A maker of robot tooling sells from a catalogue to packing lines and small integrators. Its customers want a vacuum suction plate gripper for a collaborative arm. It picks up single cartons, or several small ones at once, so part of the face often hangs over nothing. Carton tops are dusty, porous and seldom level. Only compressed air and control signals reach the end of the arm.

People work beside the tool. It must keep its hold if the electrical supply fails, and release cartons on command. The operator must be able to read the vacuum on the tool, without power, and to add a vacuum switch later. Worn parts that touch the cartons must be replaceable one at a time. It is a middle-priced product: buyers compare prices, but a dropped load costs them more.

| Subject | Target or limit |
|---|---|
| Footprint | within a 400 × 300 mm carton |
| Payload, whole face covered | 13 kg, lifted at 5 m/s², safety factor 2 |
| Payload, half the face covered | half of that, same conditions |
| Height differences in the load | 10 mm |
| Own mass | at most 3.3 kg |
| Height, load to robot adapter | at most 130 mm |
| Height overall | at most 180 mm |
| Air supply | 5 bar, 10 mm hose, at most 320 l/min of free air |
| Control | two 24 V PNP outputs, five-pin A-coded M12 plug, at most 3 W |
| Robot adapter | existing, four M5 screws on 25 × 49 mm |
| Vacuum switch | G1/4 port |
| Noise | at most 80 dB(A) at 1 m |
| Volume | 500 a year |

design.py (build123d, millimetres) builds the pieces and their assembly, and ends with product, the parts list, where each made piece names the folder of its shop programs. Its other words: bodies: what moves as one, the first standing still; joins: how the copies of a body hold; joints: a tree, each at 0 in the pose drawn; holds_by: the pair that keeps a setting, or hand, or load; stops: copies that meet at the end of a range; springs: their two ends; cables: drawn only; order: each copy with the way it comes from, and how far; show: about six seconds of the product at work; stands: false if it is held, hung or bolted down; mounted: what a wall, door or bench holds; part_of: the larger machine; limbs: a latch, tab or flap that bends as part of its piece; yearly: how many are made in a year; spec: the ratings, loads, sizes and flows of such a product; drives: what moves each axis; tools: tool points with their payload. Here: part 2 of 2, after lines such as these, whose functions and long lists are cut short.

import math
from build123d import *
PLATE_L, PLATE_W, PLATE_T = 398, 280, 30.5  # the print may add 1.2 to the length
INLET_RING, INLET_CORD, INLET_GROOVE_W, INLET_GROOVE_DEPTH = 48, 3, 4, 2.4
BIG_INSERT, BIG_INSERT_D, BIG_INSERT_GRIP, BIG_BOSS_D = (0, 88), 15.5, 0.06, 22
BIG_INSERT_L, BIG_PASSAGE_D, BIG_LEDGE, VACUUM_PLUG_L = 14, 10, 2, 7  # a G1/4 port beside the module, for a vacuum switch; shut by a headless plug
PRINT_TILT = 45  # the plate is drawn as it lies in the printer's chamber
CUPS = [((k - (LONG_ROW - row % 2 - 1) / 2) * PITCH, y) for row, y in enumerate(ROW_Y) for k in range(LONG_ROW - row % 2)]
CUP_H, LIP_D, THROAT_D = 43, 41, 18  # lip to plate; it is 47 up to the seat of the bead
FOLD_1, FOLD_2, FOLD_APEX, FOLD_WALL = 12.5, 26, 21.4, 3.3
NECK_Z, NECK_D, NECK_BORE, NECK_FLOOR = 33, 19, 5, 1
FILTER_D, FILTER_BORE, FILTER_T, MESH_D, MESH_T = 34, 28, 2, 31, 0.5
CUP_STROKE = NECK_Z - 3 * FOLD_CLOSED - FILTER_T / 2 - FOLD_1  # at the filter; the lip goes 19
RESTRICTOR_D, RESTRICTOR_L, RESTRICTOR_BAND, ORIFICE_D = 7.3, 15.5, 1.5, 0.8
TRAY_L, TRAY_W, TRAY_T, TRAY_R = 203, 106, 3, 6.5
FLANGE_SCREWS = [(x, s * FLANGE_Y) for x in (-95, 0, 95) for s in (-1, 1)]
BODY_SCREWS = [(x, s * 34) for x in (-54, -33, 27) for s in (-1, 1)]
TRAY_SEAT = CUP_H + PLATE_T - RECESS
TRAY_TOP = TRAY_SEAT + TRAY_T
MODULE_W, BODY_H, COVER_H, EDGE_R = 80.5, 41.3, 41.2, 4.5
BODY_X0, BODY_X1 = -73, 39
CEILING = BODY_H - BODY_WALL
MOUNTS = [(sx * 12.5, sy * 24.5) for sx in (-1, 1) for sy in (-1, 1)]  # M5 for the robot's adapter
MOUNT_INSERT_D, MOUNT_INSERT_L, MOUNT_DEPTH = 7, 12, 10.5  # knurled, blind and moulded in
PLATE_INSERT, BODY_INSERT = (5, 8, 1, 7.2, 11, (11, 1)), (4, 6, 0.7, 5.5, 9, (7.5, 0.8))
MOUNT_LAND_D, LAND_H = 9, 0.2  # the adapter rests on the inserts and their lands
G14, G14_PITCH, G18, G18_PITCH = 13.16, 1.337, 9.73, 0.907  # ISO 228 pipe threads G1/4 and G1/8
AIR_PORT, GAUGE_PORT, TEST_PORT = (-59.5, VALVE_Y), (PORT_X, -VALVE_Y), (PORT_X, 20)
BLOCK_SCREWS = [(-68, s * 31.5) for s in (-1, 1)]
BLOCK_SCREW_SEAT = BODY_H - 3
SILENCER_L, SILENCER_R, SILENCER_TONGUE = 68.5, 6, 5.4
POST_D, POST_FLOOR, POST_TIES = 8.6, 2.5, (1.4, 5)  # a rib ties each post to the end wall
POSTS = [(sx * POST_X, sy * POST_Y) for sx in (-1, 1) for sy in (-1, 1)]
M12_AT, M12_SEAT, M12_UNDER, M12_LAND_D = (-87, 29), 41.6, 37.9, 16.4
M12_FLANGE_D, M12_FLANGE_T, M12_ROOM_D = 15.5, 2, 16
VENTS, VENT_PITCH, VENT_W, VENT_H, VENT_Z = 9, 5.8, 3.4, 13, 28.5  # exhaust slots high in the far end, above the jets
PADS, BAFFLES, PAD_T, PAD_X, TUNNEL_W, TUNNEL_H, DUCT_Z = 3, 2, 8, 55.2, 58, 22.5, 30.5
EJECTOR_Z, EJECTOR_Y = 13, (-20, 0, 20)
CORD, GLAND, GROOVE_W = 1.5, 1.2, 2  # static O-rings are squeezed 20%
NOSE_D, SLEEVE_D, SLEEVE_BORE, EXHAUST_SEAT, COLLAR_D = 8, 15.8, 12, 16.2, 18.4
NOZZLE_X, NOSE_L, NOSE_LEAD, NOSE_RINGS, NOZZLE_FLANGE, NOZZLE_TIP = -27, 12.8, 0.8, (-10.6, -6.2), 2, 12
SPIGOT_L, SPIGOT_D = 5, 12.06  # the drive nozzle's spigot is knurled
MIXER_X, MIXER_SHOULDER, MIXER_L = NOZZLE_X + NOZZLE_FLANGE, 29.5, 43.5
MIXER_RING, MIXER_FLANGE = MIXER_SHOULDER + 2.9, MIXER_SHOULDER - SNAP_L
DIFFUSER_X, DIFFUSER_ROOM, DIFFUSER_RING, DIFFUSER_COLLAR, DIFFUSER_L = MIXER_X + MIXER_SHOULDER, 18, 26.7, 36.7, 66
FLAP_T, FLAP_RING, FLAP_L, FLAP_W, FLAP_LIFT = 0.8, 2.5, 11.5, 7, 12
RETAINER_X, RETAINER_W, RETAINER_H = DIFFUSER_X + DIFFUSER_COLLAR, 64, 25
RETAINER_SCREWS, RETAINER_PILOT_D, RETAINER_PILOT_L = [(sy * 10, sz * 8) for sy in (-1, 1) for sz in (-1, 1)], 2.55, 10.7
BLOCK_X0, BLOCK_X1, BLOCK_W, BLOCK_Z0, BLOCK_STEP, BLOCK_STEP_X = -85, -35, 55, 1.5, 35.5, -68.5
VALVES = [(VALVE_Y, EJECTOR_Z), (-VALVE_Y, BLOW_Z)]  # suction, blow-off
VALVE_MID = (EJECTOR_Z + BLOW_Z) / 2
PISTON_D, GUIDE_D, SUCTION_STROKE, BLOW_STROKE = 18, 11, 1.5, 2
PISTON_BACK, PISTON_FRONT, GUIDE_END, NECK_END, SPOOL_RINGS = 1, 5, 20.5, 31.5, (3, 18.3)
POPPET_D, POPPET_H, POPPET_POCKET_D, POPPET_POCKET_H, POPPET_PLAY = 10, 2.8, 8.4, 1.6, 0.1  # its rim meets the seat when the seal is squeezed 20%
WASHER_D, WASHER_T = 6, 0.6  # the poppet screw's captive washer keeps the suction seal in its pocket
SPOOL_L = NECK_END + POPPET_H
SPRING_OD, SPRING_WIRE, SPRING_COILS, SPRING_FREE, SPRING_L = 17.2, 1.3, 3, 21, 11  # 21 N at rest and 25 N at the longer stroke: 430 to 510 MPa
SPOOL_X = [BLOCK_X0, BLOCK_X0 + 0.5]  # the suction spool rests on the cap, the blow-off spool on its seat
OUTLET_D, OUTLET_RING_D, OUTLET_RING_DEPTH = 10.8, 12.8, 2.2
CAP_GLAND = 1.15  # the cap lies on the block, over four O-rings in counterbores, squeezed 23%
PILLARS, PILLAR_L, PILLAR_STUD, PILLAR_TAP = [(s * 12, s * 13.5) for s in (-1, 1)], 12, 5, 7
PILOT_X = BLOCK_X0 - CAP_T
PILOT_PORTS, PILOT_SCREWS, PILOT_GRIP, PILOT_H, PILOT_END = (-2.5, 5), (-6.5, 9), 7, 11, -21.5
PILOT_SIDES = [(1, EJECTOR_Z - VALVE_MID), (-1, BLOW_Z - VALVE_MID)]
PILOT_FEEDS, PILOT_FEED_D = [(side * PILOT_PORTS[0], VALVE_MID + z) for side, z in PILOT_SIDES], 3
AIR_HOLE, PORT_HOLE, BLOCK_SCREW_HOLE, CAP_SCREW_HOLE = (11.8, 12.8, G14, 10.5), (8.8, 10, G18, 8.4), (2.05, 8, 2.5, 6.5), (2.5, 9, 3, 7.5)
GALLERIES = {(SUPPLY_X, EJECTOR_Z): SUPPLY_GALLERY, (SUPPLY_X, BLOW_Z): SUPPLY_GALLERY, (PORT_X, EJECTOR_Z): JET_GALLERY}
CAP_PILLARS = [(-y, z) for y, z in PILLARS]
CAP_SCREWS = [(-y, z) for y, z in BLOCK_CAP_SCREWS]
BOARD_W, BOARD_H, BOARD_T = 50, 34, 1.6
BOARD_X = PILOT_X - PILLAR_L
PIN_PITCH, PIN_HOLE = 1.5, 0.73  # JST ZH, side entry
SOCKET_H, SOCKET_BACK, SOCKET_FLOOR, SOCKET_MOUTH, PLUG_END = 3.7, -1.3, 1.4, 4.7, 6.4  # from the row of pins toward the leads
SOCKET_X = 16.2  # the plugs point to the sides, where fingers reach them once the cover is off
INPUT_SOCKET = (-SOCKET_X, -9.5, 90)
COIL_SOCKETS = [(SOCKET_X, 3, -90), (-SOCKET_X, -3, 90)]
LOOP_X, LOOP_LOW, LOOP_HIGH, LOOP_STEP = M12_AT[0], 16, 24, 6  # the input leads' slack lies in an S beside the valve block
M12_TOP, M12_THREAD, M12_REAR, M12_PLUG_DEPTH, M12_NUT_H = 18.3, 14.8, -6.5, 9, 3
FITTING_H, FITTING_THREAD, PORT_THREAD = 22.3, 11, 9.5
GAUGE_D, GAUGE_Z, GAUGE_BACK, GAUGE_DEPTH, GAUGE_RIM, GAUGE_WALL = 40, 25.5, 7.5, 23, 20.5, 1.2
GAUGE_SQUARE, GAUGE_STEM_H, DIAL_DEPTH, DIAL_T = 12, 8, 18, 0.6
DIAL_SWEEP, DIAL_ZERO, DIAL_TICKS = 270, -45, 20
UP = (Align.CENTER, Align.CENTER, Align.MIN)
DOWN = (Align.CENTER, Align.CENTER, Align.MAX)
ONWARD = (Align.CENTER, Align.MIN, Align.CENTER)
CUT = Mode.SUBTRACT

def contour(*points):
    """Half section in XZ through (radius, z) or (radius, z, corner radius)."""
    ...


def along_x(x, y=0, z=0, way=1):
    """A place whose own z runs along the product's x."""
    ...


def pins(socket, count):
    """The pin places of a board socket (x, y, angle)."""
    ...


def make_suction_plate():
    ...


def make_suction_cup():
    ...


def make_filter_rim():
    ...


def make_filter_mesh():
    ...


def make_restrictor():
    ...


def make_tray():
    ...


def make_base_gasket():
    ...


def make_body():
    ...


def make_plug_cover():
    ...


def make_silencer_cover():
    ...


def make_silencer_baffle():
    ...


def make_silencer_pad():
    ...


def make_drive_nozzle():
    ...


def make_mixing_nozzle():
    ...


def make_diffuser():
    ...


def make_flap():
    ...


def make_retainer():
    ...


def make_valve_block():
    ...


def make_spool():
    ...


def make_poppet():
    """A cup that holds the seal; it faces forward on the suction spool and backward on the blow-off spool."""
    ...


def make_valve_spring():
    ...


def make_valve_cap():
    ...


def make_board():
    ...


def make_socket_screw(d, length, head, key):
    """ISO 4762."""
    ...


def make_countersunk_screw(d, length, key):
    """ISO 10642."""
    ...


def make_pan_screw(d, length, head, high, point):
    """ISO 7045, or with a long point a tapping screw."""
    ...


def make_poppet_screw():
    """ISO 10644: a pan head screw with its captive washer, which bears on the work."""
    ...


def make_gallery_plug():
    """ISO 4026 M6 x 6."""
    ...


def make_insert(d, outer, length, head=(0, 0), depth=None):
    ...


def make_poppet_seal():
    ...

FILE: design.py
def make_o_ring(bore, cord=CORD):
    with BuildPart() as ring:
        Torus((bore + cord) / 2, cord / 2)
    return ring.part


def make_pillar():
    with BuildPart() as pillar:
        with BuildSketch():
            RegularPolygon(4.5 / 2, 6, major_radius=False)
        extrude(amount=PILLAR_L)
        Cylinder(1.25, PILLAR_STUD, align=DOWN)
        with Locations((0, 0, PILLAR_L)):
            Cylinder(1.25, PILLAR_TAP, align=DOWN, mode=CUT)
    return pillar.part


def make_pilot_valve():
    with BuildPart() as valve:
        with Locations((sum(PILOT_SCREWS) / 2, 0)):
            Box(PILOT_SCREWS[1] - PILOT_SCREWS[0] + 5, 10, PILOT_H, align=UP)
        with Locations((PILOT_END, 0, 1)):
            Box(PILOT_SCREWS[0] - 2.5 - PILOT_END, 9.6, PILOT_H - 1.4, align=(Align.MIN, Align.CENTER, Align.MIN))  # coil
        with Locations([(x, 0, PILOT_H) for x in PILOT_SCREWS]):
            CounterBoreHole(1.1, 2, PILOT_H - PILOT_GRIP)
        with Locations([Pos(x, 0, 0) * Rot(180, 0, 0) for x in PILOT_PORTS]):
            CounterBoreHole(0.6, 2.1, 0.8, 4)
    return valve.part


def make_board_socket(count):
    """JST ZH side-entry header; its pins stand up through the board, and its mouth looks along y."""
    width = PIN_PITCH * (count + 1)
    with BuildPart() as socket:
        with Locations((0, SOCKET_BACK, -SOCKET_H / 2)):
            Box(width, SOCKET_MOUTH - SOCKET_BACK, SOCKET_H, align=ONWARD)
        with Locations((0, SOCKET_FLOOR, -SOCKET_H / 2)):
            Box(width - 1, PLUG_END, 2.5, align=ONWARD, mode=CUT)
            with Locations((0, 0, -1.55)):
                Box(1.1, PLUG_END, 0.6, align=ONWARD, mode=CUT)  # keyway
        with Locations(pins((0, 0, 0), count)):
            Cylinder(PIN_HOLE / 2 - 0.03, 2.7, align=UP)
    return socket.part


def make_lead_plug(count):
    with BuildPart() as plug:
        with Locations((0, SOCKET_FLOOR, -SOCKET_H / 2)):
            Box(PIN_PITCH * (count + 1) - 0.96, PLUG_END - SOCKET_FLOOR, 2.54, align=ONWARD)
            with Locations((0, 0, -1.5)):
                Box(1, PLUG_END - SOCKET_FLOOR, 0.6, align=ONWARD)
    return plug.part


def make_m12_shell():
    """IEC 61076-2-101 panel plug, M12 x 1."""
    with BuildPart() as shell:
        Cylinder(M12_FLANGE_D / 2, M12_FLANGE_T, align=DOWN)
        Cylinder(7.3, 0.8, align=DOWN, mode=CUT)  # groove of the panel's O-ring
        Cylinder(6, 0.8, align=DOWN)
        revolve(contour((0, 0), (6, 0), (6, M12_THREAD), (5.5, M12_THREAD + 0.5), (0, M12_THREAD + 0.5)))
        Cylinder(5.2, M12_TOP, align=UP, mode=CUT)
        Hole(3.6)
    return shell.part


def make_m12_insert():
    with BuildPart() as insert:
        revolve(contour((0, M12_REAR), (3.6, M12_REAR), (3.6, 0), (5.2, 0), (5.2, M12_TOP), (4.2, M12_TOP), (4.2, M12_TOP - M12_PLUG_DEPTH), (0, M12_TOP - M12_PLUG_DEPTH)))
        with Locations((0, 0, M12_TOP - M12_PLUG_DEPTH)):
            Cylinder(0.5, 6.5, align=UP)
            with PolarLocations(2.5, 4, 45):
                Cylinder(0.5, 6.5, align=UP)
            with Locations((0, 4)):
                Cylinder(0.7, 8.5, align=UP)  # A coding
    return insert.part


def make_m12_nut():
    with BuildPart() as nut:
        with BuildSketch():
            RegularPolygon(7, 6, major_radius=False)
        extrude(amount=M12_NUT_H)
        revolve(contour((6, 0), (7.2, 0), (8.2, 0.5), (8.2, M12_NUT_H - 0.5), (7.2, M12_NUT_H), (6, M12_NUT_H)), mode=Mode.INTERSECT)
    return nut.part


def make_air_fitting():
    """Push-in fitting for 10 mm hose."""
    with BuildPart() as fitting:
        with BuildSketch():
            RegularPolygon(8, 6, major_radius=False, rotation=30)
        extrude(amount=5)
        revolve(contour(
            (0, -FITTING_THREAD), (G14 / 2 - 0.7, -FITTING_THREAD), (G14 / 2, 0.7 - FITTING_THREAD), (G14 / 2, 0), (7.8, 0), (7.8, 19, 0.6),
            (6.2, 19), (6.2, 20.2), (7.9, 20.2), (7.9, FITTING_H, 1), (0, FITTING_H)))
        with Locations((0, 0, FITTING_H)):
            CounterBoreHole(3.75, 5.05, 18)
    return fitting.part


def make_blanking_plug():
    with BuildPart() as plug:
        revolve(contour((0, -PORT_THREAD), (G18 / 2 - 0.5, -PORT_THREAD), (G18 / 2, 0.5 - PORT_THREAD), (G18 / 2, 0), (6, 0), (6, 1.5, 0.6), (0, 1.5)))
        with BuildSketch(Plane.XY.offset(1.5)):
            RegularPolygon(2.5, 6, major_radius=False)
        extrude(amount=-4.5, mode=CUT)
    return plug.part


def make_vacuum_plug():
    with BuildPart() as plug:
        revolve(contour((0, -VACUUM_PLUG_L), (G14 / 2 - 0.7, -VACUUM_PLUG_L), (G14 / 2, 0.7 - VACUUM_PLUG_L), (G14 / 2, 0), (0, 0)))
        with BuildSketch():
            RegularPolygon(3, 6, major_radius=False)
        extrude(amount=-4.5, mode=CUT)
    return plug.part


def make_gauge_stem():
    with BuildPart() as stem:
        Box(GAUGE_SQUARE, GAUGE_SQUARE, GAUGE_STEM_H, align=UP)
        chamfer(stem.edges().filter_by(Axis.Z), 1)
        Cylinder(G18 / 2, PORT_THREAD, align=DOWN)
        with Locations((0, 0, -PORT_THREAD)):
            Cylinder(1.5, PORT_THREAD + 5, align=UP, mode=CUT)
    return stem.part


def make_gauge_case():
    """The case, dial, lens and needle are drawn from the back of the case, z toward the viewer."""
    r, rim = GAUGE_D / 2, GAUGE_RIM
    with BuildPart() as case:
        revolve(contour((0, 0), (r, 0, 1), (r, rim), (r - GAUGE_WALL, rim), (r - GAUGE_WALL, DIAL_DEPTH - DIAL_T), (r - 2, DIAL_DEPTH - DIAL_T), (r - 2, GAUGE_WALL), (0, GAUGE_WALL)))
        with Locations((0, GAUGE_STEM_H - GAUGE_Z, GAUGE_BACK)):
            Box(GAUGE_SQUARE, GAUGE_STEM_H, GAUGE_SQUARE, align=(Align.CENTER, Align.MAX, Align.CENTER), mode=CUT)
        with Locations([(r * math.cos(a), r * math.sin(a), rim) for a in (math.pi / 2, math.pi, 0)]):
            Cylinder(0.5, 2, align=DOWN, mode=CUT)  # pry notches
    return case.part


def make_gauge_dial():
    with BuildPart() as dial:
        with Locations((0, 0, DIAL_DEPTH)):
            Cylinder(GAUGE_D / 2 - GAUGE_WALL, DIAL_T, align=DOWN)
            Cylinder(2.5, 5, align=DOWN)
            Cylinder(0.8, 4, align=DOWN, mode=CUT)
        with BuildSketch(Plane.XY.offset(DIAL_DEPTH)):
            with PolarLocations(16, DIAL_TICKS + 1, DIAL_ZERO, DIAL_SWEEP, endpoint=True):
                Rectangle(1.6, 0.3)
            with PolarLocations(15.2, 6, DIAL_ZERO, DIAL_SWEEP, endpoint=True):
                Rectangle(3.2, 0.6)
        extrude(amount=-0.3, mode=CUT)
    return dial.part


def make_gauge_lens():
    r, rim = GAUGE_D / 2, GAUGE_RIM
    with BuildPart() as lens:
        revolve(contour((0, GAUGE_DEPTH - 1), (r - 2.4, GAUGE_DEPTH - 1), (r - 2.4, DIAL_DEPTH), (r - GAUGE_WALL, DIAL_DEPTH), (r - GAUGE_WALL, rim), (r, rim), (r, GAUGE_DEPTH, 1), (0, GAUGE_DEPTH)))
    return lens.part


def make_gauge_needle():
    with BuildPart() as needle:
        with BuildSketch(Plane.XY.offset(DIAL_DEPTH + 1.2)):
            Polygon((-8, -1.6), (0, -1.1), (16, -0.2), (16, 0.2), (0, 1.1), (-8, 1.6), align=None)
        extrude(amount=0.5)
        with Locations((0, 0, DIAL_DEPTH + 0.1)):
            Cylinder(2.9, 2, align=UP)
            Cylinder(0.77, 4, align=DOWN)
    return needle.part


# Places
MODULE = Pos(0, 0, TRAY_TOP)
ROOF = MODULE * Pos(0, 0, BODY_H)
LANDS = ROOF * Pos(0, 0, LAND_H)
FLIP = Rot(180, 0, 0)
GAUGE = ROOF * Pos(GAUGE_PORT[0], GAUGE_PORT[1] + GAUGE_BACK, GAUGE_Z) * Rot(90, 0, 0)
CAP = MODULE * Location(Plane((PILOT_X, 0, VALVE_MID), x_dir=(0, -1, 0), z_dir=(-1, 0, 0)))
BOARD = CAP * Pos(0, 0, PILLAR_L)
PILOTS = [CAP * Pos(0, z, 0) * Rot(0, 0, 90 + 90 * side) for side, z in PILOT_SIDES]
SPOOLS = [MODULE * along_x(x, y, z) for x, (y, z) in zip(SPOOL_X, VALVES)]
POPPETS = [SPOOLS[0] * Pos(0, 0, NECK_END), SPOOLS[1] * Pos(0, 0, SPOOL_L) * FLIP]
EJECTORS = [MODULE * along_x(0, y, EJECTOR_Z) for y in EJECTOR_Y]
UPRIGHT = lambda x, z: MODULE * Location(Plane((x, 0, z), x_dir=(0, 1, 0), z_dir=(1, 0, 0)))
ON_BOARD = lambda socket: BOARD * Pos(*socket[:2]) * Rot(0, 0, socket[2])

if __name__ == "__main__":
    cup, rim, mesh, restrictor = make_suction_cup(), make_filter_rim(), make_filter_mesh(), make_restrictor()
    nozzle, mixer, diffuser, flap = make_drive_nozzle(), make_mixing_nozzle(), make_diffuser(), make_flap()
    spool, spring, pad, pilot, pillar = make_spool(), make_valve_spring(), make_silencer_pad(), make_pilot_valve(), make_pillar()
    poppet, poppet_seal, baffle, gallery_plug = make_poppet(), make_poppet_seal(), make_silencer_baffle(), make_gallery_plug()
    plate_insert, body_insert = [make_insert(d, outer, length, head) for d, outer, _, _, length, head in (PLATE_INSERT, BODY_INSERT)]
    mount_insert = make_insert(5, MOUNT_INSERT_D, MOUNT_INSERT_L, depth=MOUNT_DEPTH)
    flange_screw, tray_screw = make_countersunk_screw(5, 12, 3), make_countersunk_screw(4, 10, 2.5)
    cover_screw, cap_screw = make_socket_screw(3, 6, 5.5, 2.5), make_socket_screw(3, 12, 5.5, 2.5)
    block_screw, pilot_screw = make_socket_screw(2.5, 8, 4.5, 2), make_socket_screw(2, 10, 3.8, 1.5)
    board_screw, retainer_screw = make_pan_screw(2.5, 6, 5, 2.1, 0.4), make_pan_screw(2.9, 13, 5.5, 2.4, 2.3)
    poppet_screw, cap_ring, feed_ring = make_poppet_screw(), make_o_ring(PISTON_D), make_o_ring(PILOT_FEED_D)
    piston_ring, guide_ring, nose_ring = make_o_ring(15), make_o_ring(8), make_o_ring(5.5)
    mixer_ring, diffuser_ring, pilot_ring = make_o_ring(9.5), make_o_ring(13.5), make_o_ring(2, 1)
    coil_socket, coil_plug = make_board_socket(2), make_lead_plug(2)
    assembly = Compound(children=[
        Pos(0, 0, CUP_H) * Rot(0, -PRINT_TILT, 0) * make_suction_plate(),  # Suction plate-1
        *[Pos(x, y, 0) * cup for x, y in CUPS],  # Suction cup
        *[Pos(x, y, FOLD_1) * rim for x, y in CUPS],  # Filter rim
        *[Pos(x, y, FOLD_1 - MESH_T / 2) * mesh for x, y in CUPS],  # Filter mesh
        *[Pos(x, y, NECK_Z + RESTRICTOR_L) * FLIP * restrictor for x, y in CUPS],  # Restrictor
        *[Pos(x, y, TRAY_SEAT) * plate_insert for x, y in FLANGE_SCREWS],  # Plate insert
        Pos(0, 0, TRAY_SEAT - INLET_GROOVE_DEPTH / 2) * make_o_ring(INLET_RING, INLET_CORD),  # Inlet O-ring-1
        MODULE * make_tray(),  # Tray-1
        *[MODULE * Pos(x, y, 0.1) * flange_screw for x, y in FLANGE_SCREWS],  # Flange screw
        *[MODULE * Pos(x, y, 0.12 - TRAY_T) * FLIP * tray_screw for x, y in BODY_SCREWS],  # Tray screw
        MODULE * make_base_gasket(),  # Base gasket-1
        MODULE * make_body(),  # Body-1
        *[MODULE * Pos(x, y) * FLIP * body_insert for x, y in BODY_SCREWS],  # Body insert
        *[LANDS * Pos(x, y) * mount_insert for x, y in MOUNTS],  # Mounting insert
        Pos(*BIG_INSERT, CUP_H + PLATE_T) * make_insert(G14, BIG_INSERT_D, BIG_INSERT_L),  # Large insert-1
        Pos(*BIG_INSERT, CUP_H + PLATE_T) * make_vacuum_plug(),  # Vacuum plug-1
        MODULE * make_plug_cover(),  # Plug cover-1
        MODULE * make_silencer_cover(),  # Silencer cover-1
        *[MODULE * Pos(x, y, POST_FLOOR) * cover_screw for x, y in POSTS],  # Cover screw
        *[UPRIGHT(PAD_X + k * PAD_T, 0) * pad for k in range(PADS)],  # Silencer pad
        *[UPRIGHT(PAD_X + (PADS + k) * PAD_T, 0) * baffle for k in range(BAFFLES)],  # Silencer baffle
        *[e * Pos(0, 0, NOZZLE_X) * nozzle for e in EJECTORS],  # Drive nozzle
        *[e * Pos(0, 0, MIXER_X) * mixer for e in EJECTORS],  # Mixing nozzle
        *[e * Pos(0, 0, DIFFUSER_X) * diffuser for e in EJECTORS],  # Diffuser
        *[e * Pos(0, 0, DIFFUSER_X + SPIGOT_L) * flap for e in EJECTORS],  # Flap
        *[e * Pos(0, 0, NOZZLE_X + z) * nose_ring for e in EJECTORS for z in NOSE_RINGS],  # Nose O-ring
        *[e * Pos(0, 0, MIXER_X + MIXER_RING) * mixer_ring for e in EJECTORS],  # Mixer O-ring
        *[e * Pos(0, 0, DIFFUSER_X + DIFFUSER_RING) * diffuser_ring for e in EJECTORS],  # Diffuser O-ring
        UPRIGHT(RETAINER_X, EJECTOR_Z) * make_retainer(),  # Retainer-1
        *[UPRIGHT(RETAINER_X, EJECTOR_Z) * Pos(y, z, TRAY_T) * retainer_screw for y, z in RETAINER_SCREWS],  # Retainer screw
        MODULE * make_valve_block(),  # Valve block-1
        *[MODULE * Pos(x, y, BLOCK_SCREW_SEAT) * block_screw for x, y in BLOCK_SCREWS],  # Block screw
        *[MODULE * Pos(x, -BLOCK_W / 2, z) * Rot(90, 0, 0) * gallery_plug for x, z in GALLERIES],  # Gallery plug
        MODULE * along_x(BLOCK_X1 - OUTLET_RING_DEPTH / 2 - 0.2, *VALVES[1]) * make_o_ring(10),  # Outlet O-ring-1
        *[s * spool for s in SPOOLS],  # Spool
        *[s * Pos(0, 0, PISTON_FRONT) * spring for s in SPOOLS],  # Valve spring
        *[s * Pos(0, 0, SPOOL_RINGS[0]) * piston_ring for s in SPOOLS],  # Piston O-ring
        *[s * Pos(0, 0, SPOOL_RINGS[1]) * guide_ring for s in SPOOLS],  # Guide O-ring
        *[p * poppet for p in POPPETS],  # Poppet
        *[p * Pos(0, 0, POPPET_H - POPPET_POCKET_H) * poppet_seal for p in POPPETS],  # Poppet seal
        *[s * Pos(0, 0, SPOOL_L) * poppet_screw for s in SPOOLS],  # Poppet screw
        *[MODULE * along_x(BLOCK_X0 + CAP_GLAND / 2, y, z) * cap_ring for y, z in VALVES],  # Cap O-ring
        *[MODULE * along_x(BLOCK_X0 + CAP_GLAND / 2, y, z) * feed_ring for y, z in PILOT_FEEDS],  # Feed O-ring
        CAP * make_valve_cap(),  # Valve cap-1
        *[CAP * Pos(x, y) * cap_screw for x, y in CAP_SCREWS],  # Cap screw
        *[p * pilot for p in PILOTS],  # Pilot valve
        *[p * Pos(x, 0, 0.4) * pilot_ring for p in PILOTS for x in PILOT_PORTS],  # Pilot O-ring
        *[p * Pos(x, 0, PILOT_GRIP) * pilot_screw for p in PILOTS for x in PILOT_SCREWS],  # Pilot screw
        *[CAP * Pos(x, y) * pillar for x, y in CAP_PILLARS],  # Pillar
        BOARD * make_board(),  # Board-1
        *[BOARD * Pos(x, y, BOARD_T) * board_screw for x, y in CAP_PILLARS],  # Board screw
        ON_BOARD(INPUT_SOCKET) * make_board_socket(3),  # Input socket-1
        ON_BOARD(INPUT_SOCKET) * make_lead_plug(3),  # Input plug-1
        *[ON_BOARD(s) * coil_socket for s in COIL_SOCKETS],  # Coil socket
        *[ON_BOARD(s) * coil_plug for s in COIL_SOCKETS],  # Coil plug
        MODULE * Pos(*M12_AT, M12_UNDER) * make_m12_shell(),  # M12 plug shell-1
        MODULE * Pos(*M12_AT, M12_UNDER) * make_m12_insert(),  # M12 plug insert-1
        MODULE * Pos(*M12_AT, M12_UNDER - 0.4) * make_o_ring(12, 1),  # M12 O-ring-1
        MODULE * Pos(*M12_AT, M12_SEAT) * make_m12_nut(),  # M12 nut-1
        ROOF * Pos(*AIR_PORT) * make_air_fitting(),  # Air fitting-1
        ROOF * Pos(*TEST_PORT) * make_blanking_plug(),  # Blanking plug-1
        ROOF * Pos(*GAUGE_PORT) * make_gauge_stem(),  # Gauge stem-1
        GAUGE * make_gauge_case(),  # Gauge case-1
        GAUGE * make_gauge_dial(),  # Gauge dial-1
        GAUGE * make_gauge_lens(),  # Gauge lens-1
        GAUGE * Rot(0, 0, DIAL_ZERO) * make_gauge_needle(),  # Gauge needle-1
    ])


def copies(name, count):
    return [f"{name}-{k + 1}" for k in range(count)]


def at(place, *point):
    return [round(v, 2) for v in (place * Pos(*point)).position]


def thread(male, d, pitch, top, bottom, x=0, y=0):
    return {"male": male, "d": d, "pitch": pitch, "from": [x, y, top], "to": [x, y, bottom]}


def tapped(place, d, pitch, depth):
    return {"male": False, "d": d, "pitch": pitch, "from": at(place, 0, 0, 0), "to": at(place, 0, 0, -depth)}


def self_tapping(insert, inner_pitch):
    d, outer, pitch, _, length, (head_d, head_h) = insert
    return {"bought": f"self-tapping threaded insert M{d} x {length}, outside {outer} x {pitch}, head {head_d}", "material": "brass C360", "finish": "brass",
            "threads": [thread(False, d, inner_pitch, 0, -length), thread(True, outer, -pitch, -head_h, -length)]}


def put(names, way=None, travel=30):
    names = [names] if isinstance(names, str) else names
    return {"put": names, "from": way, "travel": travel} if way else {"put": names}


def lead(finish, *points):
    return {"d": 0.9, "finish": f"{finish} plastic", "through": [["frame", [x, y, TRAY_TOP + z], way] for x, y, z, way in points]}


def coil_lead(side, pole):
    """From the end of a pilot's coil round to its plug on the board; side is 1 for suction."""
    start, plug_x, plug_y = PILOT_X - 4 - pole, BOARD_X + SOCKET_H / 2, -side * (SOCKET_X + PLUG_END)
    z0, z1 = VALVES[side < 0][1] - side * 2.5, VALVE_MID + pins(COIL_SOCKETS[side < 0], 2)[pole < 0][1]
    return lead("red" if pole > 0 else "black",
                (start, side * PILOT_END, z0, [0, -side, 0]),
                (start - 1, plug_y - side * 2.8, (z0 + z1) / 2, [0, 0, side]),
                (plug_x, plug_y, z1, [0, side, 0]))


def input_lead(k, finish):
    """From the back of the M12 plug to its plug on the board, with enough slack to lay the cover aside."""
    y, z = M12_AT[1] + PIN_PITCH * (k - 1), VALVE_MID + pins(INPUT_SOCKET, 3)[k][1]
    plug_x, plug_y, r = BOARD_X + SOCKET_H / 2, SOCKET_X + PLUG_END, LOOP_STEP / 2
    return lead(finish,
                (LOOP_X, y, M12_UNDER + M12_REAR, BELOW), (LOOP_X, y, LOOP_LOW + r, BELOW), (LOOP_X + r, y, LOOP_LOW, RIGHT),
                (LOOP_X + 2 * r, y, LOOP_LOW + r, ABOVE), (LOOP_X + 2 * r, y, LOOP_HIGH, ABOVE), (LOOP_X + 3 * r, y, LOOP_HIGH + r, RIGHT),
                (LOOP_X + 4 * r, y, LOOP_HIGH, BELOW), (LOOP_X + 4 * r, y, z + r, BELOW), (LOOP_X + 3 * r, y, z, LEFT),
                (PILOT_X - 2, plug_y + r, z, LEFT), (plug_x + r, plug_y + r, z, LEFT), (plug_x, plug_y, z, FRONT))


def tongue(k, side):
    """The upper (side 1) or lower tongue of a flap, which the second stage sucks inward."""
    r, root = SLEEVE_BORE / 2, math.sqrt((SLEEVE_BORE / 2 - FLAP_T) ** 2 - (FLAP_W / 2) ** 2)
    x0, x1 = sorted((-side, -side * (r + 1)))
    return {"name": f"flap {k + 1} {'upper' if side > 0 else 'lower'}", "of": f"Flap-{k + 1}", "box": [[x0, -r, FLAP_RING + 0.1], [x1, r, FLAP_L + 1]],
            "at": at(EJECTORS[k], -side * root, 0, DIFFUSER_X + SPIGOT_L + FLAP_RING + 0.1), "axis": [0, side, 0], "range": [0, FLAP_LIFT]}


def flaps(angle):
    return {tongue(k, side)["name"]: angle for k in range(3) for side in (1, -1)}


N = len(CUPS)
ABOVE, BELOW, LEFT, RIGHT, FRONT, BACK = [0, 0, 1], [0, 0, -1], [-1, 0, 0], [1, 0, 0], [0, -1, 0], [0, 1, 0]
MOULDED_IN = copies("Mounting insert", 4)
GAUGE_UNIT = "vacuum gauge 40 mm, -1 to 0 bar, G1/8 bottom stem"
GAUGE_PARTS = ["Gauge stem-1", "Gauge case-1", "Gauge dial-1", "Gauge lens-1", "Gauge needle-1"]
M12_UNIT = "M12 panel plug, 5 pins, A-coded, 60 V 4 A, rear mounting, with leads"
SPOOL_PARTS = [[f"{name}-{k}" for name in ("Spool", "Piston O-ring", "Guide O-ring", "Poppet", "Poppet seal", "Poppet screw")] for k in (1, 2)]
BLOCK_THREADS = [
    tapped(Pos(*AIR_PORT, CEILING), G14, G14_PITCH, AIR_HOLE[3]),
    *[tapped(Pos(*port, CEILING), G18, G18_PITCH, PORT_HOLE[3]) for port in (GAUGE_PORT, TEST_PORT)]]

product = {
    "name": "Vacuum area gripper 398 x 280 with 45 bellows cups",
    "yearly": 500,
    "part_of": "robot arm",
    "pieces": {
        "Suction plate": {"folder": "suction_plate", "material": "PA12", "finish": "#353336 plastic"},
        "Suction cup": {"folder": "suction_cup", "material": "silicone", "finish": "#3cbe68 plastic"},
        "Filter rim": {"folder": "filter_rim", "material": "PP", "finish": "white plastic"},
        "Filter mesh": {"folder": "filter_mesh", "material": "fabric", "finish": "#dfe8df plastic"},
        "Restrictor": {"folder": "restrictor", "material": "acetal (POM)", "finish": "white plastic"},
        "Tray": {"folder": "tray", "material": "aluminium 5052-H32", "finish": "aluminium"},
        "Base gasket": {"folder": "base_gasket", "material": "rubber NBR", "finish": "black rubber"},
        "Body": {"folder": "body", "material": "PA6-GF30", "finish": "#d4d6d1 plastic"},
        "Plug cover": {"folder": "plug_cover", "material": "PC-ABS", "finish": "#666871 plastic"},
        "Silencer cover": {"folder": "silencer_cover", "material": "PC-ABS", "finish": "#666871 plastic"},
        "Silencer pad": {"folder": "silencer_pad", "material": "foam", "finish": "#2e2e30 plastic"},
        "Silencer baffle": {"folder": "silencer_baffle", "material": "foam", "finish": "#2e2e30 plastic"},
        "Drive nozzle": {"folder": "drive_nozzle", "material": "brass C360", "finish": "brass"},
        "Mixing nozzle": {"folder": "mixing_nozzle", "material": "acetal (POM)", "finish": "#2f62a8 plastic"},
        "Diffuser": {"folder": "diffuser", "material": "acetal (POM)", "finish": "#2f62a8 plastic"},
        "Flap": {"folder": "flap", "material": "rubber NBR", "finish": "black rubber"},
        "Retainer": {"folder": "retainer", "material": "aluminium 5052-H32", "finish": "aluminium"},
        "Valve block": {"folder": "valve_block", "material": "aluminium 6061-T6", "finish": "aluminium", "threads": BLOCK_THREADS},
        "Spool": {"folder": "spool", "material": "brass C360", "finish": "brass"},
        "Poppet": {"folder": "poppet", "material": "brass C360", "finish": "brass"},
        "Valve spring": {"folder": "valve_spring", "material": "stainless steel 304", "finish": "stainless steel"},
        "Valve cap": {"folder": "valve_cap", "material": "aluminium 6061-T6", "finish": "aluminium"},
        "Board": {"folder": "board", "material": "FR4", "finish": "green plastic"},
        "Plate insert": self_tapping(PLATE_INSERT, 0.8),
        "Mounting insert": {"bought": "knurled blind brass mould-in insert M5 x 12", "material": "brass C360", "finish": "brass", "threads": [thread(False, 5, 0.8, 0, -MOUNT_DEPTH)]},
        "Body insert": self_tapping(BODY_INSERT, 0.7),
        "Large insert": {"bought": "knurled brass heat-set insert G1/4 x 14", "material": "brass C360", "finish": "brass", "threads": [thread(False, G14, G14_PITCH, 0, -BIG_INSERT_L)]},
        "Vacuum plug": {"bought": "headless plug G1/4 x 7 with sealant", "material": "brass C360", "finish": "brass", "threads": [thread(True, G14, G14_PITCH, 0, -VACUUM_PLUG_L)]},
        "Flange screw": {"bought": "ISO10642 M5x12", "finish": "zinc steel"},
        "Tray screw": {"bought": "ISO10642 M4x10"},
        "Cover screw": {"bought": "ISO4762 M3x6", "finish": "blackened steel"},
        "Cap screw": {"bought": "ISO4762 M3x12"},
        "Block screw": {"bought": "ISO4762 M2.5x8", "finish": "zinc steel"},
        "Pilot screw": {"bought": "ISO4762 M2x10"},
        "Board screw": {"bought": "ISO7045 M2.5x6"},
        "Poppet screw": {"bought": "pan head screw M2.5 x 6 with captive washer 6 x 0.6, ISO 10644", "material": "bolt steel 23MnB4", "finish": "zinc steel",
                         "threads": [thread(True, 2.5, 0.45, 0, WASHER_T - 6)]},
        "Retainer screw": {"bought": "TAPPING 2.9x13"},
        "Gallery plug": {"bought": "ISO4026 M6x6"},
        "Inlet O-ring": {"bought": "ORING 48x3"},
        "Outlet O-ring": {"bought": "ORING 10x1.5"},
        "Nose O-ring": {"bought": "ORING 5.5x1.5"},
        "Mixer O-ring": {"bought": "ORING 9.5x1.5"},
        "Diffuser O-ring": {"bought": "ORING 13.5x1.5"},
        "Piston O-ring": {"bought": "ORING 15x1.5"},
        "Guide O-ring": {"bought": "ORING 8x1.5"},
        "Poppet seal": {"bought": "flat sealing washer 4 x 7.5 x 2, NBR 80 Shore A", "material": "rubber NBR", "finish": "black rubber"},
        "Cap O-ring": {"bought": "ORING 18x1.5"},
        "Feed O-ring": {"bought": "ORING 3x1.5"},
        "M12 O-ring": {"bought": "ORING 12x1"},
        "Pilot O-ring": {"bought": "ORING 2x1"},
        "Pillar": {"bought": "hexagon spacer M2.5 x 12, male and female", "material": "brass C360", "finish": "nickel",
                   "threads": [thread(True, 2.5, 0.45, 0, -PILLAR_STUD), thread(False, 2.5, 0.45, PILLAR_L, PILLAR_L - PILLAR_TAP)]},
        "Pilot valve": {"bought": "3/2 solenoid pilot valve, 10 mm, normally closed, 24 V 1 W, 8 bar, vents through its coil", "material": "PBT-GF30", "finish": "black plastic", "grams": 12},
        "Input socket": {"bought": "JST ZH header S3B-ZR, 50 V 1 A", "material": "PA6-GF30", "finish": "white plastic"},
        "Input plug": {"bought": "JST ZH plug ZHR-3, 50 V 1 A", "material": "PA6", "finish": "white plastic"},
        "Coil socket": {"bought": "JST ZH header S2B-ZR, 50 V 1 A", "material": "PA6-GF30", "finish": "white plastic"},
        "Coil plug": {"bought": "JST ZH plug ZHR-2, 50 V 1 A", "material": "PA6", "finish": "white plastic"},
        "M12 plug shell": {"bought": M12_UNIT, "material": "brass C360", "finish": "nickel", "threads": [thread(True, 12, 1, M12_THREAD, 1)]},
        "M12 plug insert": {"bought": M12_UNIT, "material": "PA6-GF30", "finish": "black plastic"},
        "M12 nut": {"bought": "flat panel nut M12 x 1, 14 across flats", "material": "brass C360", "finish": "nickel", "threads": [thread(False, 12, 1, M12_NUT_H, 0)]},
        "Air fitting": {"bought": "straight push-in fitting for 10 mm hose, 1/4 pipe thread with sealant, 16 bar", "material": "brass C360", "finish": "nickel",
                        "threads": [thread(True, G14, G14_PITCH, 0, -FITTING_THREAD)]},
        "Blanking plug": {"bought": "blanking plug G1/8 with sealant", "material": "brass C360", "finish": "nickel", "threads": [thread(True, G18, G18_PITCH, 0, -PORT_THREAD)]},
        "Gauge stem": {"bought": GAUGE_UNIT, "material": "brass C360", "finish": "brass", "threads": [thread(True, G18, G18_PITCH, 0, -PORT_THREAD)]},
        "Gauge case": {"bought": GAUGE_UNIT, "material": "ABS", "finish": "#242326 plastic", "grams": 35},
        "Gauge dial": {"bought": GAUGE_UNIT, "material": "aluminium 5052-H32", "finish": "white paint", "grams": 2},
        "Gauge lens": {"bought": GAUGE_UNIT, "material": "acrylic", "finish": "clear", "grams": 2.5},

        "Gauge needle": {"bought": GAUGE_UNIT, "material": "aluminium 5052-H32", "finish": "black paint", "grams": 0.2},
    },
    "bodies": {
        "frame": ["Suction plate-1"],
        "suction spool": SPOOL_PARTS[0],
        "blow-off spool": SPOOL_PARTS[1],
        "needle": ["Gauge needle-1"],
        "lips": [*copies("Filter rim", N), *copies("Filter mesh", N)],
    },
    # Machine screws and the M12 nut are locked with a coating, and pipe threads and gallery plugs are sealed with one, which isn't drawn
    "joins": [
        *[[cup, "Suction plate-1", "snap"] for cup in copies("Suction cup", N)],
        *[[f"Restrictor-{k}", f"Suction cup-{k}", "press"] for k in range(1, N + 1)],
        *[[f"Filter rim-{k}", f"Filter mesh-{k}", "overmould"] for k in range(1, N + 1)],
        *[["Body-1", insert, "overmould"] for insert in MOULDED_IN],
        ["Large insert-1", "Suction plate-1", "press"],  # pressed in hot
        *[[f"Drive nozzle-{k}", f"Mixing nozzle-{k}", "press"] for k in (1, 2, 3)],
        *[[f"Mixing nozzle-{k}", f"Diffuser-{k}", "snap"] for k in (1, 2, 3)],
        *[[socket, "Board-1", "solder"] for socket in ("Input socket-1", "Coil socket-1", "Coil socket-2")],
        # The plugs hold by their friction locks, and the bought units come joined
        ["Input plug-1", "Input socket-1", "press"], ["Coil plug-1", "Coil socket-1", "press"], ["Coil plug-2", "Coil socket-2", "press"],
        ["Gauge lens-1", "Gauge case-1", "press"], ["Gauge dial-1", "Gauge case-1", "press"], ["M12 plug insert-1", "M12 plug shell-1", "press"],
    ],
    "joints": [
        {"name": "suction valve", "type": "slide", "on": "frame", "moves": "suction spool", "at": at(SPOOLS[0], 0, 0, GUIDE_END), "axis": RIGHT, "range": [0, SUCTION_STROKE]},
        {"name": "blow-off valve", "type": "slide", "on": "frame", "moves": "blow-off spool", "at": at(SPOOLS[1], 0, 0, GUIDE_END), "axis": RIGHT, "range": [0, BLOW_STROKE]},
        {"name": "gauge", "type": "hinge", "on": "frame", "moves": "needle", "at": at(GAUGE, 0, 0, DIAL_DEPTH), "axis": FRONT, "range": [0, DIAL_SWEEP], "holds_by": "load"},
        # Each bellows is its own guide, spring and stop, and folds and tilts 15 degrees by itself; one slide moves all 45 filters, as a flat load does
        {"name": "bellows", "type": "slide", "on": "frame", "moves": "lips", "at": [0, 0, FOLD_1], "axis": ABOVE, "range": [0, CUP_STROKE]},
    ],
    "limbs": [tongue(k, side) for k in range(3) for side in (1, -1)],
    "stops": [
        {"joint": "suction valve", "at": 0, "between": ["Spool-1", "Valve cap-1"]},
        {"joint": "suction valve", "at": SUCTION_STROKE, "between": ["Poppet-1", "Valve block-1"]},
        {"joint": "blow-off valve", "at": 0, "between": ["Poppet-2", "Valve block-1"]},
        {"joint": "blow-off valve", "at": BLOW_STROKE, "between": ["Spool-2", "Valve block-1"]},
    ],
    "springs": [
        *[{"copy": f"Valve spring-{k + 1}", "from": [body, at(SPOOLS[k], 0, 0, PISTON_FRONT)], "to": ["frame", at(SPOOLS[k], 0, 0, PISTON_FRONT + SPRING_L)]}
          for k, body in enumerate(("suction spool", "blow-off spool"))],
        *[{"copy": f"Suction cup-{k + 1}", "from": ["frame", [x, y, CUP_H]], "to": ["lips", [x, y, FOLD_1]]} for k, (x, y) in enumerate(CUPS)],
    ],
    # 5 bar on the 18 piston (6 at the peak), less the same on the 11 guide and less the spring, against 25 N of friction; a pilot fills the piston's room in 15 ms.
    # The supply's pressure on the guide and the spring bring a spool back with 50 N or more.
    "drives": [{"joint": "suction valve", "by": ["Valve block-1", "Spool-1"], "rated": 55, "peak": 71, "speed": 100},
               {"joint": "blow-off valve", "by": ["Valve block-1", "Spool-2"], "rated": 64, "peak": 82, "speed": 100}],
    "tools": [{"on": "Suction plate-1", "at": [0, 0, 0], "payload_kg": 13}],
    # Supply: compressed air, 5 bar, at the push-in fitting: 270 l/min for the ejectors, or 280 for blow-off; it also drives both spools.
    # Rails: two 24 V PNP outputs of the robot's controller, 45 mA each, and 0 V, through the M12 plug.
    # Pin 4, black lead -> J1.1 -> D1 -> J2 -> coil of Pilot valve-1: suction off. Without current the load stays held.
    # Pin 2, white lead -> J1.3 -> D2 -> J3 -> coil of Pilot valve-2: blow-off. Pin 3, blue lead -> J1.2: 0 V of both. Pins 1 and 5 are free.
    # The gauge is mechanical. The stop button belongs to the robot's cell, and leaves the air on.
    "cables": [*[input_lead(k, finish) for k, finish in enumerate(("black", "blue", "white"))], *[coil_lead(side, pole) for side in (1, -1) for pole in (1, -1)]],
    "order": [
        put("Suction plate-1"),
        put(copies("Plate insert", 6), ABOVE),
        put("Large insert-1", ABOVE), put("Vacuum plug-1", ABOVE),
        put("Inlet O-ring-1", ABOVE),
        {"group": "spool 1", "steps": [put("Spool-1"), put("Piston O-ring-1", LEFT), *[put(name, RIGHT) for name in SPOOL_PARTS[0][2:]]]},
        {"group": "spool 2", "steps": [put("Spool-2"), put("Piston O-ring-2", LEFT), put("Guide O-ring-2", RIGHT)]},
        {"group": "blow-off poppet", "steps": [put("Poppet-2"), put("Poppet seal-2", LEFT)]},
        {"group": "valves", "steps": [
            put("Valve block-1"),
            put(copies("Gallery plug", 3), FRONT),
            put(copies("Valve spring", 2), LEFT),
            put("@spool 1", LEFT, 45), put("@spool 2", LEFT, 45),
            put("@blow-off poppet", RIGHT), put("Poppet screw-2", RIGHT), put("Outlet O-ring-1", RIGHT),
            put([*copies("Cap O-ring", 2), *copies("Feed O-ring", 2)], LEFT), put("Valve cap-1", LEFT), put(copies("Cap screw", 4), LEFT),
            put(copies("Pilot O-ring", 4), LEFT), put(copies("Pilot valve", 2), LEFT), put(copies("Pilot screw", 4), LEFT),
            put(copies("Pillar", 2), LEFT)]},
        *[{"group": f"ejector {k}", "steps": [
            put(f"Diffuser-{k}"), put(f"Diffuser O-ring-{k}", LEFT, 40), put(f"Flap-{k}", LEFT),
            {"group": f"mixer {k}", "steps": [put(f"Mixing nozzle-{k}"), put(f"Mixer O-ring-{k}", RIGHT)]}, put(f"@mixer {k}", LEFT),
            put(f"Drive nozzle-{k}", LEFT), put(f"Nose O-ring-{2 * k}", LEFT), put(f"Nose O-ring-{2 * k - 1}", LEFT)]} for k in (1, 2, 3)],
        {"group": "board", "steps": [
            put("Board-1"), put(["Input socket-1", *copies("Coil socket", 2)], RIGHT)]},
        {"group": "plug cover", "steps": [
            put("Plug cover-1"), put("M12 O-ring-1", BELOW, 45), put(["M12 plug shell-1", "M12 plug insert-1"], BELOW, 60), put("M12 nut-1", ABOVE)]},
        {"group": "silencer", "steps": [put("Silencer cover-1"), *[put(pad, BELOW, 45) for pad in [*copies("Silencer pad", PADS), *copies("Silencer baffle", BAFFLES)]]]},
        {"group": "module", "steps": [
            put(MOULDED_IN), put("Body-1", BELOW),  # the body is moulded round these inserts, not put on them
            put(copies("Body insert", 6), BELOW),
            put("@valves", LEFT, 50), put(copies("Block screw", 2), ABOVE),
            *[put(f"@ejector {k}", RIGHT, 90) for k in (1, 2, 3)],
            put("Retainer-1", RIGHT, 40), put(copies("Retainer screw", 4), RIGHT, 40),
            put(GAUGE_PARTS, ABOVE), put("Air fitting-1", ABOVE), put("Blanking plug-1", ABOVE),  # the gauge turns through the fitting's place, and its spanner through the plug's
            put("Base gasket-1", BELOW), put("Tray-1", BELOW), put(copies("Tray screw", 6), BELOW),
            put("@board", LEFT), put(copies("Board screw", 2), LEFT),
            put("Coil plug-1", FRONT, 12), put(["Coil plug-2", "Input plug-1"], BACK, 12),
            put("@plug cover", LEFT, 45),
            put("@silencer", RIGHT, 80), put(copies("Cover screw", 4), ABOVE, 50)]},
        put("@module", ABOVE),
        put(copies("Flange screw", 6), ABOVE, 55),
        # Each rim is moulded round its mesh, and the filter goes edgeways through the stretched throat
        *[{"group": f"filter {k}", "steps": [put(f"Filter mesh-{k}"), put(f"Filter rim-{k}", ABOVE)]} for k in range(1, N + 1)],
        # A suction point is made up on the bench; its restrictor stiffens the stem, and it plugs in with one straight move.
        *[{"group": f"point {k}", "steps": [put(f"Suction cup-{k}"), put(f"Restrictor-{k}", ABOVE), put(f"@filter {k}", BELOW)]} for k in range(1, N + 1)],
        *[put(f"@point {k}", BELOW) for k in range(1, N + 1)],
    ],
    "show": [
        {"move": {"bellows": 4, "gauge": 25, **flaps(FLAP_LIFT)}, "seconds": 1},  # the cups meet the load, both stages draw
        {"move": {"bellows": 11, "gauge": 160, **flaps(0)}, "seconds": 1.5},  # the vacuum folds them and shuts the flaps
        {"move": {"gauge": 165}, "seconds": 1},  # the arm carries
        {"move": {"suction valve": SUCTION_STROKE}, "seconds": 0.4},
        {"move": {"blow-off valve": BLOW_STROKE}, "seconds": 0.4},
        {"move": {"bellows": 0, "gauge": 0}, "seconds": 1.1},  # blow-off lets the load go
        {"move": {"blow-off valve": 0, "suction valve": 0}, "seconds": 0.6},
    ],
    "stands": False,
    "mounted": copies("Mounting insert", 4),
    "spec": {
        "size": [PLATE_L, PLATE_W, TRAY_TOP + BODY_H + GAUGE_Z + GAUGE_D / 2],
        "grams": 2900,
        "volts": 24,
        "watts": 2.2,
        "mates": [["Mounting insert-1", "M5"], ["Large insert-1", "G1/4"], ["M12 plug shell-1", "M12x1"]],
        "loads": [{"on": "Suction plate-1", "newtons": 400, "way": BELOW, "at": [0, 0, CUP_H]},
                  {"on": "Suction plate-1", "newtons": 200, "way": BELOW, "at": [PLATE_L / 4, 0, CUP_H]},  # half of the cups covered
                  {"in": "Valve block-1", "bar": 6}],
        "flows": [
            {"of": "air", "bar": 5, "in": at(ROOF, *AIR_PORT, 15), "out": at(MODULE, BODY_X1 + SILENCER_L - 5, 0, VENT_Z),
             "open": {"suction valve": 0}, "shut": {"suction valve": SUCTION_STROKE}},
            {"of": "air", "bar": 5, "in": at(ROOF, *AIR_PORT, 15), "out": [*CUPS[0], FOLD_2],
             "open": {"suction valve": SUCTION_STROKE, "blow-off valve": BLOW_STROKE}, "shut": {"suction valve": SUCTION_STROKE, "blow-off valve": 0}}],
    },
}
